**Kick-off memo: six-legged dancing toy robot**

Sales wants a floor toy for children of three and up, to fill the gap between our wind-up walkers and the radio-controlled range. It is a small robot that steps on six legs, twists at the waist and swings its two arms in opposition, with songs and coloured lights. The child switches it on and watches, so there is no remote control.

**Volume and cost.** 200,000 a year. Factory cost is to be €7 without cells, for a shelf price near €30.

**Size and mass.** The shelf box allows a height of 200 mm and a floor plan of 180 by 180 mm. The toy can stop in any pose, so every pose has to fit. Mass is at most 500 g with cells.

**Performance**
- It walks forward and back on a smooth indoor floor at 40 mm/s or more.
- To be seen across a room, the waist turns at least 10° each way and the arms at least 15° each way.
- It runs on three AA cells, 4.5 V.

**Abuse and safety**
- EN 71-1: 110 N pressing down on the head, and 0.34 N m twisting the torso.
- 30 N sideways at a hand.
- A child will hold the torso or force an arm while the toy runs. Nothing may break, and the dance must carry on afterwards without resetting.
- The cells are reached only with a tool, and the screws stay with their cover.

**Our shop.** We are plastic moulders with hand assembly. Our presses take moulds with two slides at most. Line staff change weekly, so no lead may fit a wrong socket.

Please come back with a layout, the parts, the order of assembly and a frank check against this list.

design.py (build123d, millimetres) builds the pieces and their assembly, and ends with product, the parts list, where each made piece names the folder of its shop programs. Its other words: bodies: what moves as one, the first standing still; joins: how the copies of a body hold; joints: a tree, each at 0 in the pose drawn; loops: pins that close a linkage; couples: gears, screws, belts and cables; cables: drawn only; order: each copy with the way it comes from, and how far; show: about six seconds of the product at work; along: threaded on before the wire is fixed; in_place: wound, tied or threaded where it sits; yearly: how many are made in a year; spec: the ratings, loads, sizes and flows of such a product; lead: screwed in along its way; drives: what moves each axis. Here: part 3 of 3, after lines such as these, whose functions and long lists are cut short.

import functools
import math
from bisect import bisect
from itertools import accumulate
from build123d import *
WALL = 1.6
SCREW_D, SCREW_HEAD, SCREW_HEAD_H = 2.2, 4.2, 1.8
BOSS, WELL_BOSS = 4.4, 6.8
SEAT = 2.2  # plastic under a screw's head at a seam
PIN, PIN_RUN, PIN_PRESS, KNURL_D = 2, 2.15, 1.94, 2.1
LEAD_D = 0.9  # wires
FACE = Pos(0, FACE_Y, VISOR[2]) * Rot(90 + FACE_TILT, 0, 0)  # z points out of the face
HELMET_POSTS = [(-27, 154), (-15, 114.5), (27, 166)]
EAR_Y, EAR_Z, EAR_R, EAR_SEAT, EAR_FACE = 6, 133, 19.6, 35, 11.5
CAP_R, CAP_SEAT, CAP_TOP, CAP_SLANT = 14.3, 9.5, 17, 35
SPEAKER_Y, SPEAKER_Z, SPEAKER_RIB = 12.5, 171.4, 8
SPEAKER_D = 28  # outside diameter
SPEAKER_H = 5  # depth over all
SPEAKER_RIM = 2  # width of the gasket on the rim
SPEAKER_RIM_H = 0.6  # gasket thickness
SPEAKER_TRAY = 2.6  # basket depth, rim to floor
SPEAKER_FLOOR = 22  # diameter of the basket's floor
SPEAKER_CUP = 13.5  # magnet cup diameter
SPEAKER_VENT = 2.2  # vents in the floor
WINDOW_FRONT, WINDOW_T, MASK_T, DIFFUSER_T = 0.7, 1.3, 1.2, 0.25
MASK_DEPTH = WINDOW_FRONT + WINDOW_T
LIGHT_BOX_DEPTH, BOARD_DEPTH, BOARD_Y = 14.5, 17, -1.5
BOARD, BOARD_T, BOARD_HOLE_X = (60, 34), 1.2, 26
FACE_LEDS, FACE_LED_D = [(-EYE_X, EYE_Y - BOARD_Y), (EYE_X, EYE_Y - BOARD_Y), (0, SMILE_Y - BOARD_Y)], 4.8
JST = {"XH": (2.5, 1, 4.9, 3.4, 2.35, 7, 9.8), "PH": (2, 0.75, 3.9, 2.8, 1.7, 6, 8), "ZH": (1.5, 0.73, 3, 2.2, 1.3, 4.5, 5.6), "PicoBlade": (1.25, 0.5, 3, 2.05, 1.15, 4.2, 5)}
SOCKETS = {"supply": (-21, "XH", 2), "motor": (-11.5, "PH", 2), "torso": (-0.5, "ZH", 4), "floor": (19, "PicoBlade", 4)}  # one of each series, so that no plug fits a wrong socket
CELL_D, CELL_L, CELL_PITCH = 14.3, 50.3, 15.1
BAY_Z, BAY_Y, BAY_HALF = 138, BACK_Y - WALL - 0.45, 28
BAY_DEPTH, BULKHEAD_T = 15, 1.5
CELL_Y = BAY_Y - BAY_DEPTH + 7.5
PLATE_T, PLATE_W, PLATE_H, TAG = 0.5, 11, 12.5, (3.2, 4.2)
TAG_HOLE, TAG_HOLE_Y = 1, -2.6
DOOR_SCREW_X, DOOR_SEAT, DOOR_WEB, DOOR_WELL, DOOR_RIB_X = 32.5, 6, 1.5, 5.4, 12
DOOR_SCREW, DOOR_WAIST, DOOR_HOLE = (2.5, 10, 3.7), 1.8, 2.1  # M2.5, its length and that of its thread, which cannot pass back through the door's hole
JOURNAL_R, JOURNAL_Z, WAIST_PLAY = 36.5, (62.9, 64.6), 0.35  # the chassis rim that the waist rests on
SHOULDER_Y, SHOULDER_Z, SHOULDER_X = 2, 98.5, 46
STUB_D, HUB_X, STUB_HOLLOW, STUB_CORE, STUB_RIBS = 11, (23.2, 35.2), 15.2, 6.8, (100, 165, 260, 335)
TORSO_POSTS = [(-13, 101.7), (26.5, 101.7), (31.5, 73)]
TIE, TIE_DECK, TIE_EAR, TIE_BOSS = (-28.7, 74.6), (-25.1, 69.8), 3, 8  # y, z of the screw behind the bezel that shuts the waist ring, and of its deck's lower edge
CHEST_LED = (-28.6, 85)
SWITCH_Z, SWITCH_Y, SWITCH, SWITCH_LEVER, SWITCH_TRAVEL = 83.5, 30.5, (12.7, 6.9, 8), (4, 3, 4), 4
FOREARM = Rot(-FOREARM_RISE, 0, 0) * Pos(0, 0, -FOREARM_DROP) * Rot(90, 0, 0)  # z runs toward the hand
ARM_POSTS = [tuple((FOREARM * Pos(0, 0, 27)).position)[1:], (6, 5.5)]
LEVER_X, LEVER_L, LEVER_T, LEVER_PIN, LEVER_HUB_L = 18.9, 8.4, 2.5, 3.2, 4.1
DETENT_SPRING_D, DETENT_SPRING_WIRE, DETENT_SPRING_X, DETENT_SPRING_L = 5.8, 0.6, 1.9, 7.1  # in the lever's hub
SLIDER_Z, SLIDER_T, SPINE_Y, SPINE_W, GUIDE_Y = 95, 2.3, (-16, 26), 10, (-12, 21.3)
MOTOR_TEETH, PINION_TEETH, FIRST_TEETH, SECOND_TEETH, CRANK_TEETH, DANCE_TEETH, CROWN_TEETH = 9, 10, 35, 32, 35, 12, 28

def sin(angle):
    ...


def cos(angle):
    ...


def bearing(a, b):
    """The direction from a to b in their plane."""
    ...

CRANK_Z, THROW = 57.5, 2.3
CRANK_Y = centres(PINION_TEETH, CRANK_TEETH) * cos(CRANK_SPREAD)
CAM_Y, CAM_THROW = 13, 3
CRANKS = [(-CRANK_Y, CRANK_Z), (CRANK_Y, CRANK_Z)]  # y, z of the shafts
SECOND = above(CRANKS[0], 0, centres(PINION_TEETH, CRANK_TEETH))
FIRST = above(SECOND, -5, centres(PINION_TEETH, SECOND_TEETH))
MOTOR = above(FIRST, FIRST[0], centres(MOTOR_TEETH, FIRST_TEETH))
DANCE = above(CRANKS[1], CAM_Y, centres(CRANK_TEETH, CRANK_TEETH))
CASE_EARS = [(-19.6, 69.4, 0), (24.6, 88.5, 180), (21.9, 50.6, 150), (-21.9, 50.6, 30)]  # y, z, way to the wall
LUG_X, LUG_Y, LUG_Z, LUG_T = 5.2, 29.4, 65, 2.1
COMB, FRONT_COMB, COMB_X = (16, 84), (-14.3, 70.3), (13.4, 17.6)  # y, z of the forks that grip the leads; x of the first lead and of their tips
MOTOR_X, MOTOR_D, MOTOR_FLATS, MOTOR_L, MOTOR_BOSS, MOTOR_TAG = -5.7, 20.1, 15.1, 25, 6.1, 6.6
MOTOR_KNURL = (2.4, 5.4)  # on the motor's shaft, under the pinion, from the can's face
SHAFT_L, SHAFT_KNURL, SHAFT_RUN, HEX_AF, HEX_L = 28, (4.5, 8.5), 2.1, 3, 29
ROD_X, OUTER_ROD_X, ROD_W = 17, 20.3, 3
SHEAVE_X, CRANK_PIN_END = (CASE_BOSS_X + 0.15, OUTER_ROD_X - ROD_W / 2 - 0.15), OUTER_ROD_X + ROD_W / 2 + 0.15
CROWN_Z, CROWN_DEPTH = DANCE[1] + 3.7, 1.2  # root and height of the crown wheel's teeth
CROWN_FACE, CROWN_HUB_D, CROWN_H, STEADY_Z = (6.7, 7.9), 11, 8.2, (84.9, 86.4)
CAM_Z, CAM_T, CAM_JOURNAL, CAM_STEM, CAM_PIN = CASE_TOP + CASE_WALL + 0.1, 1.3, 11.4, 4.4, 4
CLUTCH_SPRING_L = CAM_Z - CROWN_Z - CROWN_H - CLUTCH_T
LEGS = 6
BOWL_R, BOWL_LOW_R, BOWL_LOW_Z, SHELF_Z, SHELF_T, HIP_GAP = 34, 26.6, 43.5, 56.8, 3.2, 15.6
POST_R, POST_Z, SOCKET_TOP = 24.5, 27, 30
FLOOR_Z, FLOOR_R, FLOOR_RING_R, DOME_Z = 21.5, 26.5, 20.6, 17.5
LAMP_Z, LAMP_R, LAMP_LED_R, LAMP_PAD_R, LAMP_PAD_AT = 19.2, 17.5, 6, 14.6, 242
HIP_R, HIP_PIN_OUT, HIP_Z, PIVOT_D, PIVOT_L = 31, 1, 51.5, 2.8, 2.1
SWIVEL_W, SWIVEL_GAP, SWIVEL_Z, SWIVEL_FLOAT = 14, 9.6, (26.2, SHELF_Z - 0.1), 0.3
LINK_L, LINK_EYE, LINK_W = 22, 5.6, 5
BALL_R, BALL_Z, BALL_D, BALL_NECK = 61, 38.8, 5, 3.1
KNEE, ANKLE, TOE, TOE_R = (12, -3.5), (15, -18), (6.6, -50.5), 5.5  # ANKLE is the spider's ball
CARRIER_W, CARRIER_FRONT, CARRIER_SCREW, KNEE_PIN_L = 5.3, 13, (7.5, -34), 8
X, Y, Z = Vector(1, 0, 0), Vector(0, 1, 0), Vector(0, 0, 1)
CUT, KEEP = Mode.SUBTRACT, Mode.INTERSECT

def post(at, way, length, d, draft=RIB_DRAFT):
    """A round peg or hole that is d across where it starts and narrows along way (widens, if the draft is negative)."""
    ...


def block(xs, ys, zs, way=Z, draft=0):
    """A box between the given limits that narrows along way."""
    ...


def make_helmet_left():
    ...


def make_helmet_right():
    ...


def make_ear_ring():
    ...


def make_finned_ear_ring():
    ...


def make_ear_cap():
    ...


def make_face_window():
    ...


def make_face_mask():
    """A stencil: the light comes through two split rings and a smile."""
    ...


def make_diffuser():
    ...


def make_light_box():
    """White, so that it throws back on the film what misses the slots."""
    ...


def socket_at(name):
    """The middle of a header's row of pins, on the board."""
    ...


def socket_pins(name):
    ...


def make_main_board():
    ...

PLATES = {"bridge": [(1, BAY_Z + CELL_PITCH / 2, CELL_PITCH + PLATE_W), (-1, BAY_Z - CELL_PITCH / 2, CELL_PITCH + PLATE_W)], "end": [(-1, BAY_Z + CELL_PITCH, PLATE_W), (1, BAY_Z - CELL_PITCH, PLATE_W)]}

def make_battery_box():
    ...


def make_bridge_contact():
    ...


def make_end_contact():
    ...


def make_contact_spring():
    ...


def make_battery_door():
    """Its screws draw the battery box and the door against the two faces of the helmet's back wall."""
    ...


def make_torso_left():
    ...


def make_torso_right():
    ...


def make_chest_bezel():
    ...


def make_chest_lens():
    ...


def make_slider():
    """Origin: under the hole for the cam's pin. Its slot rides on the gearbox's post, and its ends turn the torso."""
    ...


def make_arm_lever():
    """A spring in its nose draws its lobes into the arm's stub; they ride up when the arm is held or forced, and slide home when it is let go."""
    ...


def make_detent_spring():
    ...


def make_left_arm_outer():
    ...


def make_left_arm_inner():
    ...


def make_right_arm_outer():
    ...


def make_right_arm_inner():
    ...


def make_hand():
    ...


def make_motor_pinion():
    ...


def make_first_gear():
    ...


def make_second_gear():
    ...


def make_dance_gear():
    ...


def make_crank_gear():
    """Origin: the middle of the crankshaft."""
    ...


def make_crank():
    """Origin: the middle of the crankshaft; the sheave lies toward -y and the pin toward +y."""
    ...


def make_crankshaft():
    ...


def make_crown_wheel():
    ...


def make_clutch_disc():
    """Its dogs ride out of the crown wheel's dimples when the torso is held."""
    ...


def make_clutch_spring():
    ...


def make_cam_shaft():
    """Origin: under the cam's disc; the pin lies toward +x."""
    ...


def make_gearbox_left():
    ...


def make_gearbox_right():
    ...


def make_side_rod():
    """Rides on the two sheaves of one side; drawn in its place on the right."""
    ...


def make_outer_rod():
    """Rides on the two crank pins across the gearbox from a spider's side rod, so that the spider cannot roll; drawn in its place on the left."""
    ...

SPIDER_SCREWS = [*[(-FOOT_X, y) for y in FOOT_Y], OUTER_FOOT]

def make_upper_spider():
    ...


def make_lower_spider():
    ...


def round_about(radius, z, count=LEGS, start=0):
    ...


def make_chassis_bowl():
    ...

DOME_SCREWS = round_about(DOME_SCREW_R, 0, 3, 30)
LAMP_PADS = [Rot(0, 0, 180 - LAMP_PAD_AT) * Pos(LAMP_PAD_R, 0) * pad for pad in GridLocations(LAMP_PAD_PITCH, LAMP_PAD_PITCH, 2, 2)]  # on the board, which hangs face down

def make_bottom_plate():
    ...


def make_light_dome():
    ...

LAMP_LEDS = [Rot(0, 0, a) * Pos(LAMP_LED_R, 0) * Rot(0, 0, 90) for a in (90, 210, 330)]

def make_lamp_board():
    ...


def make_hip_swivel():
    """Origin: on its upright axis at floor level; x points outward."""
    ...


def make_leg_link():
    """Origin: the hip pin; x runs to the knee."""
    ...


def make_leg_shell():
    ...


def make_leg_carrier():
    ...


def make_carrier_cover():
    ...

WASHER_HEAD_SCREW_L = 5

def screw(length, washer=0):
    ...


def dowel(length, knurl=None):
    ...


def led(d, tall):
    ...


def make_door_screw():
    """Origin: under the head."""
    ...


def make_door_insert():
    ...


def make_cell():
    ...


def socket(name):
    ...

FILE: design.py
def make_motor():
    with BuildPart() as motor:
        for shrink, top, length in ((0, 0, MOTOR_L - 5), (1, 5 - MOTOR_L, 5)):  # can and end cap
            with BuildSketch(Plane.XY.offset(top)):
                Circle((MOTOR_D - shrink) / 2)
                Rectangle(MOTOR_D + 1, MOTOR_FLATS - shrink, mode=KEEP)
            extrude(amount=-length)
        fillet(motor.faces().sort_by(Axis.Z)[-1].edges(), 0.9)
        add([post((0, 0, 0), Z, 1.6, MOTOR_BOSS, 0), post((0, 0, -MOTOR_L), -Z, 1.5, MOTOR_BOSS, 0)])
        add(post((0, 0, 2), -Z, 4.6, PIN + 0.04, 0), mode=CUT)
        add([block((x - 0.2, x + 0.2), (-1, 1), (-MOTOR_L - 3, -MOTOR_L)) for x in (-MOTOR_TAG, MOTOR_TAG)])
    return motor.part


def make_motor_shaft():
    inside, outside = 2.5, 9
    with BuildPart() as shaft:
        add(Pos(0, 0, -inside) * dowel(inside + outside, [inside + z for z in MOTOR_KNURL]))
    return shaft.part


def make_speaker_basket():
    a, b, g = SPEAKER_D / 2 - SPEAKER_RIM - 0.8, SPEAKER_FLOOR / 2, -SPEAKER_RIM_H
    with BuildPart() as basket:
        with BuildSketch(Plane.XZ):  # 0.5 mm sheet, pressed to a tray with a flat rim
            with BuildLine():
                Polyline((0, -SPEAKER_TRAY), (b, -SPEAKER_TRAY), (a, g), (SPEAKER_D / 2, g), (SPEAKER_D / 2, g - 0.5), (a + 0.5, g - 0.5), (b + 0.4, -SPEAKER_TRAY - 0.5), (0, -SPEAKER_TRAY - 0.5), close=True)
            make_face()
        revolve(axis=Axis.Z)
        with PolarLocations((SPEAKER_CUP + SPEAKER_FLOOR) / 4, 6):
            Cylinder(SPEAKER_VENT / 2, 100, mode=Mode.SUBTRACT)
        with Locations((0, 0, -SPEAKER_H)):
            Cylinder(SPEAKER_CUP / 2, SPEAKER_H - SPEAKER_TRAY, align=(Align.CENTER, Align.CENTER, Align.MIN))  # the magnet in its cup
        fillet(basket.edges().group_by(Axis.Z)[0], 0.5)
    return basket.part


def make_speaker_cone():
    a, g, c = SPEAKER_D / 2 - SPEAKER_RIM, -SPEAKER_RIM_H, SPEAKER_CUP * 0.36
    roll, low = 0.07 * SPEAKER_D, -SPEAKER_TRAY + 0.6
    with BuildPart() as cone:
        with BuildSketch(Plane.XZ):  # rim, roll, cone and dome: one curve drawn twice, 0.25 mm apart
            with BuildLine():
                for up in (0, 0.25):
                    Line((a - 0.02, g + up), (a - 0.8, g + up))
                    ThreePointArc((a - 0.8, g + up), (a - 0.8 - roll / 2, g + up + 0.1 * roll), (a - 0.8 - roll, g + up))
                    Line((a - 0.8 - roll, g + up), (c, low + up))
                    ThreePointArc((c, low + up), (c / 2, low + up + 0.19 * c), (0, low + up + 0.25 * c))
                Line((a - 0.02, g), (a - 0.02, g + 0.25))
                Line((0, low + 0.25 * c), (0, low + 0.25 * c + 0.25))
            make_face()
        revolve(axis=Axis.Z)
    return cone.part


def make_speaker_gasket():
    with BuildPart() as gasket:
        Cylinder(SPEAKER_D / 2, SPEAKER_RIM_H, align=(Align.CENTER, Align.CENTER, Align.MAX))
        Cylinder(SPEAKER_D / 2 - SPEAKER_RIM, SPEAKER_RIM_H, align=(Align.CENTER, Align.CENTER, Align.MAX), mode=Mode.SUBTRACT)
    return gasket.part


def make_speaker_terminals():
    wide = (SPEAKER_FLOOR - SPEAKER_CUP) / 2 - 0.6
    with BuildPart() as terminals:
        with Locations((0, -(SPEAKER_FLOOR + SPEAKER_CUP) / 4, -SPEAKER_TRAY - 0.5)):
            Box(SPEAKER_CUP * 0.38, wide, 0.6, align=(Align.CENTER, Align.CENTER, Align.MAX))
        with Locations((-SPEAKER_CUP * 0.1, -(SPEAKER_FLOOR + SPEAKER_CUP) / 4, -SPEAKER_TRAY - 1.1), (SPEAKER_CUP * 0.1, -(SPEAKER_FLOOR + SPEAKER_CUP) / 4, -SPEAKER_TRAY - 1.1)):
            Cylinder(min(wide, SPEAKER_CUP * 0.2) * 0.4, 0.2, align=(Align.CENTER, Align.CENTER, Align.MAX))  # solder
    return terminals.part


def make_cable_tie():
    """Round a chassis post, at the origin, and the leads beside it."""
    with BuildPart() as tie:
        with BuildSketch():
            SlotCenterPoint((-1.25, 0), (0, 0), BOSS + 1.85)
            with Locations((-6.6, 0)):
                Rectangle(3, 4)
            SlotCenterPoint((-1.25, 0), (0, 0), BOSS + 0.25, mode=CUT)
        extrude(amount=2.5)
    return tie.part


def make_switch():
    with BuildPart() as body:
        add(block((-SWITCH[0] / 2, SWITCH[0] / 2), (-SWITCH[1] / 2, SWITCH[1] / 2), (0, SWITCH[2])))
        with Locations((0, 0, SWITCH[2])):
            Box(SWITCH_LEVER[0] + SWITCH_TRAVEL + 0.2, SWITCH_LEVER[1] + 0.2, 2, mode=CUT)
        with GridLocations(4.7, 0, 3, 1):
            Box(1.2, 0.4, 3.2, align=(Align.CENTER, Align.CENTER, Align.MAX))
    return body.part


def make_switch_lever():
    with BuildPart() as lever:
        with Locations((-SWITCH_TRAVEL / 2, 0, SWITCH[2] - 0.95)):
            Box(*SWITCH_LEVER[:2], SWITCH_LEVER[2] + 0.95, align=(Align.CENTER, Align.CENTER, Align.MIN))
    return lever.part


def mesh(turn, count, shaft, other_count, other_shaft):
    """The angle at which a gear meshes with one that stands at turn."""
    toward = bearing(shaft, other_shaft)
    return toward + 180 + (180 - count * (turn - toward)) / other_count


def on_shaft(shaft, turn=0):
    return Pos(0, *shaft) * Rot(turn, 0, 0)


def aimed(at, way):
    """Puts a screw's head, or a pin's foot, at a point, with its z along way."""
    return Plane(at, z_dir=way).location


def crown_angle(dance_turn, near):
    turn = 180 / CROWN_TEETH - (dance_turn - 90) * DANCE_TEETH / CROWN_TEETH
    return near + math.remainder(turn - near, 360 / CROWN_TEETH)


CAM_POSE = -112
SECOND_TURN = mesh(0, CRANK_TEETH, CRANKS[0], PINION_TEETH, SECOND)
FIRST_TURN = mesh(SECOND_TURN, SECOND_TEETH, SECOND, PINION_TEETH, FIRST)
MOTOR_TURN = mesh(FIRST_TURN, FIRST_TEETH, FIRST, MOTOR_TEETH, MOTOR)
DANCE_TURN = min((mesh(0, CRANK_TEETH, CRANKS[1], CRANK_TEETH, DANCE) + 360 * k / CRANK_TEETH for k in range(7)), key=lambda turn: abs(crown_angle(turn, CAM_POSE) - CAM_POSE))
CAM_TURN = crown_angle(DANCE_TURN, CAM_POSE)
CAM = Pos(0, CAM_Y, 0) * Rot(0, 0, CAM_TURN)
CAM_PIN_AT = (CAM * Pos(CAM_THROW, 0, SLIDER_Z)).position
WAIST_TURN = bearing((0, 0), (CAM_PIN_AT.X, CAM_PIN_AT.Y)) - 90
SLIDE = math.hypot(CAM_PIN_AT.X, CAM_PIN_AT.Y) - CAM_Y
ARM_TURN = math.degrees(math.asin(-SLIDE / LEVER_L))
WAIST_SWING, ARM_SWING = math.degrees(math.asin(CAM_THROW / CAM_Y)), math.degrees(math.asin(CAM_THROW / LEVER_L))
TORSO = Rot(0, 0, WAIST_TURN)
SIDES = {"left": 1, "right": -1}
ARM = {side: TORSO * Pos(side * SHOULDER_X, SHOULDER_Y, SHOULDER_Z) * Rot(side * ARM_TURN, 0, 0) for side in (1, -1)}
LEVER = {side: ARM[side] * Pos(side * (LEVER_X - SHOULDER_X), 0, 0) * Rot(0, 90 - 90 * side, 0) for side in (1, -1)}
EAR = {side: TORSO * Pos(side * EAR_SEAT, EAR_Y, EAR_Z) * Rot(0, 0, 90 - 90 * side) for side in (1, -1)}

MAIN_BOARD = TORSO * FACE * Pos(0, BOARD_Y, -BOARD_DEPTH) * Rot(0, 180, 0)
SOCKET_AT = {name: MAIN_BOARD * Pos(*socket_at(name), BOARD_T) for name in SOCKETS}
LAMP_BOARD = Pos(0, 0, LAMP_Z + BOARD_T) * Rot(0, 180, 0)
TIE_AT = Rot(0, 0, 240) * Pos(POST_R, 0, 35)
MOTOR_AT = Pos(MOTOR_X, *MOTOR) * Plane((0, 0, 0), x_dir=Y, z_dir=-X).location
SPEAKER_AT = TORSO * Pos(0, SPEAKER_Y, SPEAKER_Z)
SWITCH_AT = TORSO * Pos(0, SWITCH_Y + 0.1, SWITCH_Z) * Rot(-90, 0, 0)
CHEST_LED_AT = TORSO * Pos(0, CHEST_LED[0] + 1, CHEST_LED[1]) * Rot(90, 0, 0)
SPIDER = {-1: Pos(0, THROW, 0), 1: Pos(0, -THROW, 0) * Rot(0, 0, 180)}  # the upper spider hangs on the right sheaves and the left pins, the lower on the others
GEAR_SHAFTS = [("First", FIRST, -1), ("Second", SECOND, 1), ("Dance", DANCE, 1)]  # gear, place, side of the knurl
CELLS = [(-1, BAY_Z - CELL_PITCH), (1, BAY_Z), (-1, BAY_Z + CELL_PITCH)]  # side of the plus pole, height


def plate_at(side, z):
    return TORSO * Plane((side * BAY_HALF, BAY_Y - BAY_DEPTH, z), x_dir=Z * side, z_dir=-X * side).location


def leg_pose(k, fore=1, up=0):
    """Swivel, link and leg of leg k (0 is in front), and their angles, when the upper spider stands at fore and up times the throw."""
    home, side = 360 * k / LEGS - 90, (1, -1)[k % 2]
    hip = Vector(HIP_R * cos(home), HIP_R * sin(home))
    ball = Vector(BALL_R * cos(home), BALL_R * sin(home) + side * fore * THROW)
    out, high = (ball - hip).length - HIP_PIN_OUT, BALL_Z + side * up * THROW - HIP_Z
    span, shin = math.hypot(out, high), math.dist(KNEE, ANKLE)
    swing = math.remainder(bearing(tuple(hip), tuple(ball)) - home, 360)
    lift = bearing((0, 0), (out, high)) + math.degrees(math.acos((LINK_L**2 + span**2 - shin**2) / (2 * LINK_L * span)))
    splay = bearing((LINK_L * cos(lift), LINK_L * sin(lift)), (out, high)) - bearing(KNEE, ANKLE)
    swivel = Pos(hip) * Rot(0, 0, home + swing)
    link = swivel * Pos(HIP_PIN_OUT, 0, HIP_Z) * Rot(0, -lift, 0)
    return swivel, link, link * Pos(LINK_L, 0, 0) * Rot(0, lift - splay, 0) * Pos(-KNEE[0], 0, -KNEE[1]), (swing, lift, splay - lift)


SWIVELS, LINKS, SHINS, LEG_ANGLES = zip(*[leg_pose(k) for k in range(LEGS)])

if __name__ == "__main__":
    short, medium, flanged = screw(6.5), screw(9.5), screw(WASHER_HEAD_SCREW_L, 6)
    shaft, crankshaft, crank_gear, crank, rod, outer_rod = dowel(SHAFT_L, SHAFT_KNURL), make_crankshaft(), make_crank_gear(), make_crank(), make_side_rod(), make_outer_rod()
    swivel, link, carrier, cover, shell, hip_pin, knee_pin = make_hip_swivel(), make_leg_link(), make_leg_carrier(), make_carrier_cover(), make_leg_shell(), dowel(SWIVEL_W, (0.3, 2)), dowel(KNEE_PIN_L)
    hand, lever, ear_cap, small_led, wide_led = make_hand(), make_arm_lever(), make_ear_cap(), led(3, 5.2), led(FACE_LED_D, 4.8)
    door_screw, door_insert = make_door_screw(), make_door_insert()
    cell, bridge, end, contact_spring, detent_spring = make_cell(), make_bridge_contact(), make_end_contact(), make_contact_spring(), make_detent_spring()
    assembly = Compound(children=[
        Pos() * make_chassis_bowl(),  # Chassis bowl-1
        Pos() * make_bottom_plate(),  # Bottom plate-1
        *[Pos(at) * Rot(180, 0, 0) * medium for at in round_about(POST_R, POST_Z - 1.5)],  # Plate screw
        TIE_AT * make_cable_tie(),  # Cable tie-1
        Pos() * make_light_dome(),  # Light dome-1
        LAMP_BOARD * make_lamp_board(),  # Lamp board-1
        *[LAMP_BOARD * at * Pos(0, 0, BOARD_T) * small_led for at in LAMP_LEDS],  # Floor LED
        *[Pos(at + Z * (FLOOR_Z + WALL)) * medium for at in DOME_SCREWS],  # Dome screw
        Pos() * make_gearbox_left(),  # Gearbox left-1
        Pos() * make_gearbox_right(),  # Gearbox right-1
        *[aimed((-SEAT, y, z), -X) * short for y, z, _ in CASE_EARS],  # Gearbox screw
        *[Pos(x, y, LUG_Z + LUG_T) * short for x in (-LUG_X, LUG_X) for y in (-LUG_Y, LUG_Y)],  # Lug screw
        MOTOR_AT * make_motor(),  # Motor-1
        MOTOR_AT * make_motor_shaft(),  # Motor shaft-1
        on_shaft(MOTOR, MOTOR_TURN) * make_motor_pinion(),  # Motor pinion-1
        on_shaft(FIRST, FIRST_TURN) * make_first_gear(),  # First gear-1
        on_shaft(SECOND, SECOND_TURN) * make_second_gear(),  # Second gear-1
        on_shaft(DANCE, DANCE_TURN) * make_dance_gear(),  # Dance gear-1
        *[aimed((side * SHAFT_L / 2, *at), -X * side) * shaft for _, at, side in GEAR_SHAFTS],  # Gear shaft
        *[on_shaft(at) * crankshaft for at in CRANKS],  # Crankshaft
        *[on_shaft(at) * crank_gear for at in CRANKS],  # Crank gear
        *[on_shaft(at) * Rot(0, 0, turn) * crank for at in CRANKS for turn in (180, 0)],  # Crank
        *[aimed((side * CRANK_PIN_END, y + side * THROW, z), X * side) * flanged for y, z in CRANKS for side in (-1, 1)],  # Crank screw
        CAM * Pos(0, 0, CROWN_Z) * make_crown_wheel(),  # Crown wheel-1
        CAM * Pos(0, 0, CROWN_Z + CROWN_H) * make_clutch_disc(),  # Clutch disc-1
        CAM * Pos(0, 0, CAM_Z - CLUTCH_SPRING_L) * make_clutch_spring(),  # Clutch spring-1
        CAM * Pos(0, 0, CAM_Z) * make_cam_shaft(),  # Cam shaft-1
        CAM * Pos(0, 0, CROWN_Z) * Rot(180, 0, 0) * flanged,  # Cam screw-1
        *[at * rod for at in SPIDER.values()],  # Side rod
        *[at * outer_rod for at in SPIDER.values()],  # Outer rod
        SPIDER[-1] * make_upper_spider(),  # Upper spider-1
        SPIDER[1] * make_lower_spider(),  # Lower spider-1
        *[at * Pos(x, y, BALL_Z) * Rot(180, 0, 0) * medium for at in SPIDER.values() for x, y in SPIDER_SCREWS],  # Spider screw
        *[at * swivel for at in SWIVELS],  # Hip swivel
        *[at * aimed((HIP_PIN_OUT, SWIVEL_W / 2, HIP_Z), -Y) * hip_pin for at in SWIVELS],  # Hip pin
        *[at * link for at in LINKS],  # Leg link
        *[at * carrier for at in SHINS],  # Leg carrier
        *[at * cover for at in SHINS],  # Carrier cover
        *[at * aimed((KNEE[0], -KNEE_PIN_L / 2, KNEE[1]), Y) * knee_pin for at in SHINS],  # Knee pin
        *[at * aimed((CARRIER_SCREW[0], -SEAT, CARRIER_SCREW[1]), -Y) * short for at in SHINS],  # Leg screw
        *[at * shell for at in SHINS],  # Leg shell
        TORSO * make_torso_left(),  # Torso left-1
        TORSO * make_torso_right(),  # Torso right-1
        *[TORSO * aimed((SEAT, y, z), X) * medium for y, z in TORSO_POSTS],  # Torso screw
        TORSO * aimed((-TIE_EAR, *TIE), -X) * medium,  # Tie screw-1
        TORSO * make_chest_bezel(),  # Chest bezel-1
        TORSO * make_chest_lens(),  # Chest lens-1
        CHEST_LED_AT * small_led,  # Chest LED-1
        SWITCH_AT * make_switch(),  # Switch-1
        SWITCH_AT * make_switch_lever(),  # Switch lever-1
        TORSO * Pos(0, CAM_Y + SLIDE, SLIDER_Z) * make_slider(),  # Slider-1
        ARM[1] * make_left_arm_outer(),  # Left arm outer-1
        ARM[1] * make_left_arm_inner(),  # Left arm inner-1
        ARM[-1] * make_right_arm_outer(),  # Right arm outer-1
        ARM[-1] * make_right_arm_inner(),  # Right arm inner-1
        *[ARM[side] * aimed((-side * SEAT, y, z), -X * side) * short for side in ARM for y, z in ARM_POSTS],  # Arm screw
        *[at * FOREARM * hand for at in ARM.values()],  # Hand
        *[at * lever for at in LEVER.values()],  # Arm lever
        *[at * aimed((DETENT_SPRING_X, 0, 0), X) * detent_spring for at in LEVER.values()],  # Detent spring
        *[at * aimed((DETENT_SPRING_X, 0, 0), -X) * flanged for at in LEVER.values()],  # Lever screw
        TORSO * make_helmet_left(),  # Helmet left-1
        TORSO * make_helmet_right(),  # Helmet right-1
        *[TORSO * aimed((-SEAT, y, z), -X) * medium for y, z in HELMET_POSTS],  # Helmet screw
        EAR[1] * make_finned_ear_ring(),  # Finned ear ring-1
        EAR[-1] * make_ear_ring(),  # Ear ring-1
        *[at * Rot((90 + CAP_SLANT) * (1 - side), 0, 0) * ear_cap for side, at in EAR.items()],  # Ear cap
        *[at * aimed((-WALL, 0, 0), -X) * medium for at in EAR.values()],  # Ear screw
        TORSO * FACE * make_face_window(),  # Face window-1
        TORSO * FACE * Pos(0, 0, -MASK_DEPTH) * make_face_mask(),  # Face mask-1
        TORSO * FACE * Pos(0, 0, -MASK_DEPTH - MASK_T - DIFFUSER_T) * make_diffuser(),  # Diffuser-1
        TORSO * FACE * make_light_box(),  # Light box-1
        MAIN_BOARD * make_main_board(),  # Main board-1
        *[MAIN_BOARD * Pos(*at) * Rot(180, 0, 0) * wide_led for at in FACE_LEDS],  # Face LED
        SOCKET_AT["supply"] * socket("supply"),  # Supply plug-1
        SOCKET_AT["motor"] * socket("motor"),  # Two pole plug-1
        SOCKET_AT["torso"] * socket("torso"),  # Torso plug-1
        SOCKET_AT["floor"] * socket("floor"),  # Floor plug-1
        *[MAIN_BOARD * Pos(x, 0, BOARD_T) * short for x in (-BOARD_HOLE_X, BOARD_HOLE_X)],  # Board screw
        SPEAKER_AT * make_speaker_basket(),  # Speaker basket-1
        SPEAKER_AT * make_speaker_cone(),  # Speaker cone-1
        SPEAKER_AT * make_speaker_gasket(),  # Speaker gasket-1
        SPEAKER_AT * make_speaker_terminals(),  # Speaker terminals-1
        TORSO * make_battery_box(),  # Battery box-1
        *[plate_at(side, z) * bridge for side, z, _ in PLATES["bridge"]],  # Bridge contact
        *[plate_at(side, z) * end for side, z, _ in PLATES["end"]],  # End contact
        *[TORSO * aimed((plus * (PLATE_T - BAY_HALF), CELL_Y, z), X * plus) * contact_spring for plus, z in CELLS],  # Contact spring
        *[TORSO * aimed((plus * (BAY_HALF - PLATE_T - CELL_L), CELL_Y, z), X * plus) * cell for plus, z in CELLS],  # Cell
        TORSO * make_battery_door(),  # Battery door-1
        *[TORSO * aimed((x, BAY_Y, BAY_Z), Y) * door_insert for x in (-DOOR_SCREW_X, DOOR_SCREW_X)],  # Door insert
        *[TORSO * aimed((x, BAY_Y + DOOR_SEAT, BAY_Z), Y) * door_screw for x in (-DOOR_SCREW_X, DOOR_SCREW_X)],  # Door screw
    ])


# ================================================================ the product
def point(place, *at):
    return [round(v, 3) for v in (place * Pos(*at)).position]


def heading(place, way):
    return [round(v, 5) for v in (place * Pos(way)).position - place.position]


def copies(name, *numbers):
    return [f"{name}-{n}" for n in numbers]


def each(name, count):
    return copies(name, *range(1, count + 1))


def one(*names):
    return [f"{name}-1" for name in names]


def put(names, way=None, travel=30, place=Pos()):
    names = [names] if isinstance(names, str) else names
    return {"put": names} if way is None else {"put": names, "from": heading(place, way), "travel": travel}


def group(name, *steps):
    return {"group": name, "steps": list(steps)}


def hinge(name, on, moves, place, at, axis, limits=None):
    return {"name": name, "type": "hinge", "on": on, "moves": moves, "at": point(place, *at), "axis": heading(place, axis), **({"range": [round(v, 2) for v in limits]} if limits else {})}


def leg_range(k, joint):
    """What one turn of the cranks makes of a leg's swivel (0), hip (1) or knee (2)."""
    angles = [leg_pose(k, cos(a), sin(a))[3][joint] - LEG_ANGLES[k][joint] for a in range(0, 360, 5)]
    return min(angles) - 0.1, max(angles) + 0.1


def made(name, material, finish):
    return {name: {"folder": name.lower().replace(" ", "_"), "material": material, "finish": finish}}


def bought(what, *names, **more):
    return {name: {"bought": what, **more} for name in names}


BLUE, BLACK, GREY, WHITE, IVORY = "#1560dc plastic", "#141414 plastic", "#8c8a88 plastic", "#f4f4f4 plastic", "#ece6d2 plastic"
MOULDED = [
    ("ABS", BLUE, ["Helmet left", "Helmet right", "Ear cap", "Battery box", "Battery door", "Torso left", "Torso right", "Leg shell"]),
    ("ABS", WHITE, ["Ear ring", "Finned ear ring", "Light box", "Gearbox left", "Gearbox right"]),
    ("ABS", "#55585a plastic", ["Chest bezel"]),
    ("ABS", GREY, ["Left arm outer", "Left arm inner", "Right arm outer", "Right arm inner"]),
    ("ABS", BLACK, ["Face mask", "Chassis bowl", "Bottom plate", "Leg carrier", "Carrier cover"]),
    ("acetal (POM)", BLACK, ["Upper spider", "Lower spider", "Side rod", "Outer rod", "Hip swivel"]),
    ("acetal (POM)", IVORY, ["First gear", "Dance gear", "Clutch disc", "Cam shaft", "Arm lever"]),
    ("PA6", BLACK, ["Leg link"]),
    ("PA6", IVORY, ["Motor pinion", "Second gear", "Crank gear", "Crank", "Crown wheel", "Slider"]),
    ("PC", "#101010 clear", ["Face window"]),
    ("PC", "#20c8f0 clear", ["Hand", "Chest lens"]),
    ("PC", "clear", ["Light dome"]),
]
MOTOR_NAME, SWITCH_NAME = "small brushed DC motor 130, 6 V, 12500 rpm, knurled shaft", "slide switch SPDT 3 A, 12.7 x 6.9, 4 mm travel, lever 4"
SPEAKER_NAME, SPEAKER = "small loudspeaker 28 x 5, 32 ohm, 0.25 W", one("Speaker basket", "Speaker cone", "Speaker gasket", "Speaker terminals")
PLUGS = {"supply": "Supply plug", "motor": "Two pole plug", "torso": "Torso plug", "floor": "Floor plug"}
RATIO = FIRST_TEETH / MOTOR_TEETH * SECOND_TEETH / PINION_TEETH * CRANK_TEETH / PINION_TEETH
EVERY_LEG = [(k, k + 1) for k in range(LEGS)]
TURNING = {"torso": TORSO, "chassis": Pos()}


def lead(colour, leaves, arrives, *stops):
    """A lead from one terminal to another; each stop is a body and a place in that body's frame."""
    spots = [(TURNING[body] * Pos(at)).position for body, at in stops]
    ways = [(b - a).normalized() + (c - b).normalized() for a, b, c in zip(spots, spots[1:], spots[2:])]
    ways = [Vector(heading(TURNING[stops[0][0]], leaves)), *ways, Vector(heading(TURNING[stops[-1][0]], arrives))]
    return {"d": LEAD_D, "finish": f"{colour} plastic", "through": [[body, point(Pos(), *spot), heading(Pos(), way.normalized())] for (body, _), spot, way in zip(stops, spots, ways)]}


def run(body, shift, *places):
    return [(body, Vector(at) + Vector(shift)) for at in places]


def through(comb):
    """Down through one of the gearbox's forks."""
    return [(0, comb[0], comb[1] + z) for z in (3, 0, -3)]


PLUG_WAY = Vector(heading(FACE, -Z))


def plug_end(name, pole):
    """Where a lead leaves its plug, and a first straight length of it."""
    (x, y), mated = socket_pins(name)[pole], JST[SOCKETS[name][1]][-1]
    top = (TORSO.inverse() * MAIN_BOARD * Pos(x, y - 0.5, BOARD_T + mated)).position
    return run("torso", (0, 0, 0), top, top + PLUG_WAY * 4)


TAG_X, TAG_Y = BAY_HALF - PLATE_T, BAY_Y - BAY_DEPTH + TAG_HOLE_Y - 0.9
SWITCH_TAG_Y, MOTOR_TAG_X = SWITCH_Y - 2.2, MOTOR_X + MOTOR_L + 2.3
# One rail: 4.5 V from three AA cells through the slide switch, plug J1, a reverse-polarity MOSFET and a 1.1 A fuse; 0.35 A running, 0.75 A with the motor stalled.
# Motor: transistor bridge Q2 to Q5 with clamp diodes, plug J2, yellow and orange leads; R14 shows the controller a stall.
# Speaker: the sound chip U2 holds the songs, and the amplifier U3 plays them at 0.2 W; plug J3, white leads.
# Chest lamp: Q6, also on plug J3, green and grey leads. Floor lamps: Q7 to Q9, plug J4, four leads. The three face lamps are on the board, on Q1.
WIRES = [
    lead("red", X, X * 0.6 + Z, *run("torso", (0, 0, 0), (-TAG_X, TAG_Y, BAY_Z + CELL_PITCH), (-21, 11, 148), (-15, 12.5, 126), (-12, 16.5, 108), (-17.5, 18.8, 98), (-20, 20.5, 88), (-13.5, 25.3, 82.3), (-5, SWITCH_TAG_Y - 0.3, 80.7), (0, SWITCH_TAG_Y, SWITCH_Z - 0.2))),
    lead("red", PLUG_WAY, -X, *plug_end("supply", 0), *run("torso", (0, 0, 0), (17, -2, 123), (12, 11, 116), (12, 16.5, 107), (17.5, 18.8, 98), (20, 20.5, 89), (13.5, 25.5, 84), (5.3, SWITCH_TAG_Y, SWITCH_Z))),
    lead("black", PLUG_WAY, X, *plug_end("supply", 1), *run("torso", (0, 0, 0), (20, -2, 126), (21.5, 10, 123.5), (TAG_X, TAG_Y, BAY_Z - CELL_PITCH))),
    lead(
        "yellow", PLUG_WAY, -Y, *plug_end("motor", 0), *run("torso", (0, 0, 0), (12.3, -4, 125), (12.3, 7, 117), (13, 12.5, 106), (17.4, 15, 97)),
        *run("chassis", (COMB_X[0] + 1.2, 0, 0), *through(COMB), (2.5, 13.5, 76.5)), *run("chassis", (0, 0, 0), (MOTOR_TAG_X, 7.5, 79.5), (MOTOR_TAG_X, MOTOR[0] + MOTOR_TAG + 0.2, MOTOR[1])),
    ),
    lead(
        "orange", PLUG_WAY, -Y - X * 0.3, *plug_end("motor", 1), *run("torso", (0, 0, 0), (10.8, -4, 125), (10.8, 7, 117), (11.6, 13.3, 106), (16.2, 15.5, 97)),
        *run("chassis", (COMB_X[0], 0, 0), *through(COMB), (3.5, 13.5, 75)), *run("chassis", (0, 0, 0), (23, 6.5, 78), (24, -4, MOTOR[1] - 1), (MOTOR_TAG_X, MOTOR[0] - MOTOR_TAG + 0.2, MOTOR[1])),
    ),
    *[lead("white", PLUG_WAY, Z, *plug_end("torso", pole), *run("torso", (side * SPEAKER_CUP * 0.1, 0, 0), (1.5, -6, 134), (0.3, 1.5, 153), (0, SPEAKER_Y - (SPEAKER_FLOOR + SPEAKER_CUP) / 4, SPEAKER_Z - SPEAKER_TRAY - 1.3))) for pole, side in enumerate((1, -1))],
    *[
        lead(colour, PLUG_WAY, -Z, *plug_end("torso", pole), *run("torso", (side * 0.7, 0, 0), (-7.5, -8, 123), (-7.7, -7, 114), (-7.5, -13, 107.5), (-7.2, -18.3, 102), (-6.9, -19.5, 95), (-3.5, -22.8, 90.5)), ("torso", (side * 1.25, CHEST_LED[0] + 4.4, CHEST_LED[1] + 0.25)))
        for pole, side, colour in ((2, 1, "green"), (3, -1, "grey"))
    ],
    *[
        lead(
            colour, PLUG_WAY, -Z, *plug_end("floor", pole),
            *run("torso", (-pole, 0, 0), (-14.5, -4, 125), (-9.5, 6, 117), (-9.5, 12, 107), (-15.8, 15.3, 97)),
            *run("chassis", (-COMB_X[0] - pole, 0, 0), *through(COMB), (-1, 11, 76), (-1, -2, 76), *[(0, FRONT_COMB[0] + y, FRONT_COMB[1]) for y in (3, 0, -3)]),
            *run("chassis", spread, (-13.3, -22.8, 65), (-12, -23.8, 57), (-10.3, -21, 50), (-8.8, -17.6, 44.5), (-10.5, -18.2, 38.5), (-10.5, -18.2, 34.5), (-7.8, -14.2, 26.5)),
            ("chassis", (LAMP_BOARD * pad).position),
        )
        for pole, (colour, pad) in enumerate(zip(("brown", "red", "green", "blue"), LAMP_PADS))
        for spread in [((LAMP_BOARD * pad).position - (LAMP_BOARD * Rot(0, 0, 180 - LAMP_PAD_AT) * Pos(LAMP_PAD_R, 0)).position) * 0.55]
    ],
]

product = {
    "name": "Six-legged dancing toy robot",
    "yearly": 200000,
    "pieces": {
        **{k: v for material, finish, names in MOULDED for name in names for k, v in made(name, material, finish).items()},
        **made("Diffuser", "PET", "#8cffd2 plastic"),
        **made("Crankshaft", "free-cutting steel 11SMnPb30", "nickel"),
        **made("Bridge contact", "brass C260", "nickel"),
        **made("End contact", "brass C260", "nickel"),
        **made("Contact spring", "spring steel", "nickel"),
        **made("Clutch spring", "stainless steel 304", "steel"),
        **made("Detent spring", "stainless steel 304", "steel"),
        **made("Main board", "FR4", "green"),
        **made("Lamp board", "FR4", "green"),
        # all screws but the door's grip in threads that they form; those with washer heads seat on the end of a pin, and leave what turns on it free
        **bought("TAPPING 2.2x6.5", "Gearbox screw", "Lug screw", "Leg screw", "Arm screw", "Board screw"),
        **bought("TAPPING 2.2x9.5", "Plate screw", "Dome screw", "Torso screw", "Tie screw", "Helmet screw", "Ear screw", "Spider screw"),
        **bought("captive pan head screw M2.5 x 10, waisted shank, cross recess", "Door screw", material="steel", finish="zinc steel", threads=[{"male": True, "d": DOOR_SCREW[0], "pitch": 0.45, "from": [0, 0, DOOR_SCREW[2] - DOOR_SCREW[1]], "to": [0, 0, -DOOR_SCREW[1]]}]),
        **bought("INSERT M2.5x4", "Door insert"),
        **bought("washer-head tapping screw 2.2 x 5, cross recess", "Crank screw", "Cam screw", "Lever screw", material="steel", finish="zinc steel", threads=[{"male": True, "d": SCREW_D, "pitch": -1, "from": [0, 0, 0], "to": [0, 0, -WASHER_HEAD_SCREW_L]}]),
        **bought(f"knurled toy shaft {PIN} x {SHAFT_L}", "Gear shaft", material="steel", finish="nickel"),
        **bought(f"hinge pin {PIN} x {SWIVEL_W}, knurled at one end", "Hip pin", material="steel", finish="nickel"),
        **bought(f"ISO2338 {PIN}x{KNEE_PIN_L}", "Knee pin"),
        **bought(MOTOR_NAME, "Motor", material="steel", finish="zinc steel", grams=16.6),
        **bought(MOTOR_NAME, "Motor shaft", material="steel", finish="steel", grams=0.27),
        **bought(SWITCH_NAME, "Switch", material="zinc steel", finish="zinc steel", grams=1.5),
        **bought(SWITCH_NAME, "Switch lever", material="pom", finish="black plastic", grams=0.3),
        **bought(SPEAKER_NAME, "Speaker basket", material="zinc steel", finish="zinc steel", grams=5.2),
        **bought(SPEAKER_NAME, "Speaker cone", material="paper or polyester film", finish="black", grams=0.16, flexible=True),
        **bought(SPEAKER_NAME, "Speaker gasket", material="grey board", finish="grey", grams=0.08),
        **bought(SPEAKER_NAME, "Speaker terminals", material="epoxy board with solder pads", finish="green", grams=0.03),
        **bought("LED 3", "Floor LED", "Chest LED"),
        **bought("straw-hat LED 4.8 mm, white, 120 degrees, 20 mA", "Face LED", material="epoxy", finish="clear", grams=0.2),
        **bought("JST XH header with plug, 2 poles, 3 A", "Supply plug", material="PA6", finish="white plastic", grams=0.5),
        **bought("JST ZH header with plug, 4 poles, 1 A", "Torso plug", material="PA6", finish="white plastic", grams=0.2),
        **bought("JST PH header with plug, 2 poles, 2 A", "Two pole plug", material="PA6", finish="white plastic", grams=0.3),
        **bought("Molex PicoBlade header with plug, 4 poles, 1 A", "Floor plug", material="PA6", finish="white plastic", grams=0.1),
        **bought("CELL AA", "Cell", grams=23),
        **bought("cable tie 2.5 x 80", "Cable tie", material="PA6", finish="black plastic", grams=0.1, flexible=True),
    },
    # the cam's clutch and the arms' detents slip only when forced, so each is listed within one body
    "bodies": {
        "chassis": one("Chassis bowl"),
        "rotor": one("Motor shaft", "Motor pinion"),
        "first gear": ["First gear-1", "Gear shaft-1"],
        "second gear": ["Second gear-1", "Gear shaft-2"],
        "dance gear": ["Dance gear-1", "Gear shaft-3"],
        **{name: [f"Crankshaft-{n}", f"Crank gear-{n}", *copies("Crank", 2 * n - 1, 2 * n), *copies("Crank screw", 2 * n - 1, 2 * n)] for n, name in ((1, "front crank"), (2, "rear crank"))},
        "cam": one("Crown wheel", "Clutch disc", "Clutch spring", "Cam shaft", "Cam screw"),
        "upper spider": ["Upper spider-1", "Side rod-1", "Outer rod-1", *copies("Spider screw", 1, 2, 3)],
        "lower spider": ["Lower spider-1", "Side rod-2", "Outer rod-2", *copies("Spider screw", 4, 5, 6)],
        **{f"swivel {n}": [f"Hip swivel-{n}", f"Hip pin-{n}"] for _, n in EVERY_LEG},
        **{f"link {n}": [f"Leg link-{n}"] for _, n in EVERY_LEG},
        **{f"leg {n}": [f"{name}-{n}" for name in ("Leg carrier", "Carrier cover", "Knee pin", "Leg screw", "Leg shell")] for _, n in EVERY_LEG},
        "torso": [
            *one("Torso left", "Torso right", "Chest bezel", "Chest lens", "Chest LED", "Switch", "Helmet left", "Helmet right", "Finned ear ring", "Ear ring", "Face window", "Face mask", "Diffuser"),
            *one("Light box", "Main board", *PLUGS.values(), "Battery box", "Battery door", "Tie screw"),
            *SPEAKER,
            *[copy for name in ("Ear cap", "Ear screw", "Board screw", "Bridge contact", "End contact", "Door insert", "Door screw") for copy in each(name, 2)],
            *[copy for name in ("Torso screw", "Helmet screw", "Face LED", "Contact spring", "Cell") for copy in each(name, 3)],
        ],
        "switch lever": one("Switch lever"),
        "slider": one("Slider"),
        **{f"{name} arm": [*one(f"{name.title()} arm outer", f"{name.title()} arm inner"), f"Hand-{n}", f"Arm lever-{n}", f"Detent spring-{n}", f"Lever screw-{n}", *copies("Arm screw", 2 * n - 1, 2 * n)] for n, name in enumerate(SIDES, 1)},
    },
    "joins": [
        ["Motor pinion-1", "Motor shaft-1", "press"],
        *[[f"{name} gear-1", f"Gear shaft-{n}", "press"] for n, (name, _, _) in enumerate(GEAR_SHAFTS, 1)],
        *[[copy, f"Crankshaft-{n}", "press"] for n in (1, 2) for copy in [f"Crank gear-{n}", *copies("Crank", 2 * n - 1, 2 * n)]],  # the hexagon carries the torque
        *[[f"Hip pin-{n}", f"Hip swivel-{n}", "press"] for _, n in EVERY_LEG],
        *[[f"Leg shell-{n}", f"{name}-{n}", "glue"] for name in ("Leg carrier", "Carrier cover") for _, n in EVERY_LEG],  # solvent on the pegs
        ["Cable tie-1", "Chassis bowl-1", "tie"],
        *[[copy, "Lamp board-1", "solder"] for copy in each("Floor LED", 3)],
        *[[copy, "Main board-1", "solder"] for copy in each("Face LED", 3) + one(*PLUGS.values())],
        *[[copy, "Battery box-1", "press"] for copy in each("Bridge contact", 2) + each("End contact", 2)],
        *[[spring, plate, "solder"] for spring, plate in zip(each("Contact spring", 3), ("End contact-2", "Bridge contact-2", "Bridge contact-1"))],
        *[[copy, "Battery box-1", "press"] for copy in each("Door insert", 2)],
        ["Face window-1", "Light box-1", "glue"],
        ["Speaker gasket-1", "Helmet left-1", "glue"],
        *[["Chest bezel-1", half, "snap"] for half in one("Torso left", "Torso right")],
        ["Chest lens-1", "Chest bezel-1", "glue"],
        ["Chest LED-1", "Chest lens-1", "glue"],
    ],
    "joints": [
        hinge("walk", "chassis", "front crank", Pos(), (0, *CRANKS[0]), X),
        hinge("rear crank", "chassis", "rear crank", Pos(), (0, *CRANKS[1]), X),
        hinge("second gear", "chassis", "second gear", Pos(), (0, *SECOND), X),
        hinge("first gear", "chassis", "first gear", Pos(), (0, *FIRST), X),
        hinge("rotor", "chassis", "rotor", Pos(), (MOTOR_X, *MOTOR), X),
        hinge("dance gear", "chassis", "dance gear", Pos(), (0, *DANCE), X),
        hinge("cam", "chassis", "cam", Pos(), (0, CAM_Y, CAM_Z), Z),
        *[hinge(name, "front crank", name, SPIDER[side], (-ROD_X, side * CRANK_Y, CRANK_Z), X * -side) for name, side in (("upper spider", -1), ("lower spider", 1))],
        *[hinge(f"swivel {n}", "chassis", f"swivel {n}", SWIVELS[k], (0, 0, SHELF_Z), Z, leg_range(k, 0)) for k, n in EVERY_LEG],
        *[hinge(f"hip {n}", f"swivel {n}", f"link {n}", LINKS[k], (0, 0, 0), -Y, leg_range(k, 1)) for k, n in EVERY_LEG],
        *[hinge(f"knee {n}", f"link {n}", f"leg {n}", LINKS[k], (LINK_L, 0, 0), -Y, leg_range(k, 2)) for k, n in EVERY_LEG],
        hinge("waist", "chassis", "torso", Pos(), (0, 0, JOURNAL_Z[1]), Z, (-WAIST_SWING - WAIST_TURN, WAIST_SWING - WAIST_TURN)),
        {"name": "slider", "type": "slide", "on": "torso", "moves": "slider", "at": point(TORSO, 0, 0, SLIDER_Z), "axis": heading(TORSO, Y), "range": [round(end * CAM_THROW - SLIDE, 2) for end in (-1, 1)]},
        *[hinge(f"{name} shoulder", "torso", f"{name} arm", TORSO, (side * HUB_X[1], SHOULDER_Y, SHOULDER_Z), X, (-ARM_SWING - side * ARM_TURN, ARM_SWING - side * ARM_TURN)) for name, side in SIDES.items()],
        {"name": "switch", "type": "slide", "on": "torso", "moves": "switch lever", "at": point(SWITCH_AT, 0, 0, SWITCH[2]), "axis": heading(SWITCH_AT, X), "range": [0, SWITCH_TRAVEL]},
    ],
    "loops": [
        *[{"between": [name, "rear crank"], "at": point(SPIDER[side], -ROD_X, -side * CRANK_Y, CRANK_Z), "axis": [1, 0, 0]} for name, side in (("upper spider", -1), ("lower spider", 1))],
        *[{"between": [("upper spider", "lower spider")[k % 2], f"leg {n}"], "type": "ball", "at": point(SHINS[k], ANKLE[0], 0, ANKLE[1]), "axis": heading(SHINS[k], Y)} for k, n in EVERY_LEG],
        {"between": ["slider", "cam"], "at": point(CAM, CAM_THROW, 0, SLIDER_Z + 1), "axis": [0, 0, 1]},
        *[{"between": ["slider", f"{name} arm"], "type": "slot", "at": point(LEVER[side], -1.6, 0, LEVER_L), "axis": heading(TORSO, X), "along": [0, 0, 1]} for name, side in SIDES.items()],
    ],
    "couples": [
        {"follows": "second gear", "drive": "walk", "ratio": -CRANK_TEETH / PINION_TEETH, "between": ["Second gear-1", "Crank gear-1"]},
        {"follows": "rear crank", "drive": "second gear", "ratio": -PINION_TEETH / CRANK_TEETH, "between": ["Crank gear-2", "Second gear-1"]},
        {"follows": "first gear", "drive": "second gear", "ratio": -SECOND_TEETH / PINION_TEETH, "between": ["First gear-1", "Second gear-1"]},
        {"follows": "rotor", "drive": "first gear", "ratio": -FIRST_TEETH / MOTOR_TEETH, "between": ["Motor pinion-1", "First gear-1"]},
        {"follows": "dance gear", "drive": "rear crank", "ratio": -1, "between": ["Dance gear-1", "Crank gear-2"]},
        {"follows": "cam", "drive": "dance gear", "ratio": -DANCE_TEETH / CROWN_TEETH, "between": ["Crown wheel-1", "Dance gear-1"]},
    ],
    # cells, fuse and bridge leave the motor 4 V running and 3.7 V stalled: 0.7 and 2.2 mN m; three stages pass on two thirds of it
    # the walk and the dance need 16 N mm on average and 29 at most; the hard toes slide as they push, and a turn of the cranks is a stride of 21 mm, or 0.05 m/s
    "drives": [{"joint": "walk", "by": ["Motor-1", "Motor shaft-1"], "rated": round(0.0007 * RATIO * 0.66, 3), "peak": round(0.0022 * RATIO * 0.66, 3), "speed": 850}],
    "cables": WIRES,
    "order": [  # gears, pins and sliding faces are greased as they go in, and the leads are laid and plugged before the head is closed
        group("motor", put(one("Motor", "Motor shaft")), put("Motor pinion-1", -X, 10)),
        *[group(f"{name.lower()} gear", put(f"{name} gear-1"), put(f"Gear shaft-{n}", X * side)) for n, (name, _, side) in enumerate(GEAR_SHAFTS, 1)],
        *[group(f"crankshaft {n}", put(f"Crank gear-{n}"), put(f"Crankshaft-{n}", -X)) for n in (1, 2)],
        group("cam", put("Cam shaft-1"), *[put(copy, -Z, 20) for copy in one("Clutch spring", "Clutch disc", "Crown wheel", "Cam screw")]),
        group(
            "gearbox",
            put("Gearbox left-1"),
            *[put(f"@{name}", -X, 45) for name in ("crankshaft 1", "crankshaft 2", "dance gear", "cam", "motor", "second gear", "first gear")],
            put("Gearbox right-1", -X),
            put(each("Gearbox screw", 4), -X, 20),
            *[put(names, way, 15) for n, way in ((1, -X), (2, X)) for names in (copies("Crank", n, n + 2), f"Side rod-{n}", f"Outer rod-{3 - n}", copies("Crank screw", n, n + 2))],
        ),
        put("Chassis bowl-1"),
        put("@gearbox", Z, 40),
        put(each("Lug screw", 4), Z, 40),
        *[step for n, name in ((1, "Upper"), (4, "Lower")) for step in (put(f"{name} spider-1", -Z), put(copies("Spider screw", n, n + 1, n + 2), -Z))],

        *[group(f"hip {n}", put(f"Hip swivel-{n}"), put(f"Leg link-{n}", X, 15, SWIVELS[k]), put(f"Hip pin-{n}", Y, 16, SWIVELS[k])) for k, n in EVERY_LEG],
        *[{"put": [f"@hip {n}"], "path": [[0, 0, -PIVOT_L - 0.4], [round(40 * cos(360 * k / LEGS - 90), 2), round(40 * sin(360 * k / LEGS - 90), 2), 0]]} for k, n in EVERY_LEG],
        group("lamps", put("Lamp board-1"), put(each("Floor LED", 3), -Z, 10)),
        group("bottom", put("Bottom plate-1"), put("@lamps", -Z, 15), put("Light dome-1", -Z, 15), put(each("Dome screw", 3), Z, 15)),
        put("@bottom", -Z, 20),
        put(each("Plate screw", LEGS), -Z, 20),
        {"put": ["Cable tie-1"], "in_place": "tied"},
        *[group(f"carrier {n}", put(f"Leg carrier-{n}"), put(f"Knee pin-{n}", -Y, 12, SHINS[k])) for k, n in EVERY_LEG],
        *[step for k, n in EVERY_LEG for step in (put(f"@carrier {n}", Y, 12, SHINS[k]), put(f"Carrier cover-{n}", -Y, 10, SHINS[k]), put(f"Leg screw-{n}", -Y, 12, SHINS[k]))],
        *[put(f"Leg shell-{n}", X, 25, SHINS[k]) for k, n in EVERY_LEG],
        put("Slider-1", Z, 20),
        *[
            group(f"{name} arm", put(f"{name.title()} arm outer-1"), put(f"Hand-{n}", -X * side, 20, TORSO), put(f"{name.title()} arm inner-1", -X * side, 20, TORSO), put(copies("Arm screw", 2 * n - 1, 2 * n), -X * side, 20, TORSO))
            for n, (name, side) in enumerate(SIDES.items(), 1)
        ],
        *[
            group(f"{name} helmet", put(f"Helmet {name}-1"), put(ring, X, 20, EAR[side]), put(f"Ear cap-{n}", X, 20, EAR[side]), put(f"Ear screw-{n}", -X, 40, EAR[side]))
            for n, name, side, ring in ((1, "left", 1, "Finned ear ring-1"), (2, "right", -1, "Ear ring-1"))
        ],
        *[
            group(f"{name} flank", put(f"Torso {name}-1"), *helmet, put(f"@{name} arm", X * side, 45, TORSO), *[put(f"{what}-{n}", -X * side, 30, TORSO) for what in ("Arm lever", "Detent spring", "Lever screw")])
            for n, name, side, helmet in ((1, "left", 1, [put("@left helmet", -X, 70, TORSO)]), (2, "right", -1, []))  # the left lever keeps the helmet's half in its flank
        ],
        group("chest", put("Chest bezel-1"), put("Chest lens-1", Y, 20, TORSO), put("Chest LED-1", Y, 20, TORSO)),
        group("board", put("Main board-1"), put(each("Face LED", 3), -Z, 10, MAIN_BOARD), put(one(*PLUGS.values()), Z, 10, MAIN_BOARD)),
        group("face", put("Face window-1"), *[put(name, Z, 20, MAIN_BOARD) for name in (*one("Face mask", "Diffuser", "Light box"), "@board", each("Board screw", 2))]),
        *[group(f"contact {n}", put(plate), put(f"Contact spring-{n}", X * CELLS[n - 1][0], 10, TORSO)) for n, plate in enumerate(("End contact-2", "Bridge contact-2", "Bridge contact-1"), 1)],
        group("battery box", put("Battery box-1"), *[put(name, Y, 25, TORSO) for name in ("@contact 1", "@contact 2", "@contact 3", "End contact-1", each("Door insert", 2))]),
        put("@left flank", X, 70, TORSO),
        *[put(names, -X, 90, TORSO) for names in (one("Switch", "Switch lever"), "@face", "@battery box", SPEAKER, "@right helmet")],
        put(each("Helmet screw", 3), -X, 55, TORSO),
        put("@right flank", -X, 70, TORSO),  # the right lever's pin is seen into its fork through the open chest
        put(each("Torso screw", 3), X, 45, TORSO),
        put("Tie screw-1", -X, 40, TORSO),
        put("@chest", -Y, 30, TORSO),
        put(each("Cell", 3), Y, 30, TORSO),
        put("Battery door-1", Y, 20, TORSO),
        *[{**put(f"Door screw-{n}", Y, 25, TORSO), "lead": 0.45, "at": point(TORSO, side * DOOR_SCREW_X, BAY_Y, BAY_Z)} for n, side in ((1, -1), (2, 1))],  # screwed through the door once
    ],
    "show": [
        {"move": {"switch": SWITCH_TRAVEL}, "seconds": 0.4},
        {"light": True, "seconds": 0.4},
        {"move": {"walk": 1080}, "seconds": 2.8, "steady": True},
        {"move": {"walk": 0}, "seconds": 2.8, "steady": True},
    ],
    "spec": {
        "grams": 380,
        "size": [140, None, 180],
        "volts": 4.5,
        "loads": [{"on": "Helmet left-1", "newtons": 110, "way": [0, 0, -1], "at": [2, 8, 179]}, {"joint": "waist", "newton_metres": 0.34}],  # compression and torque of EN 71-1
    },
}
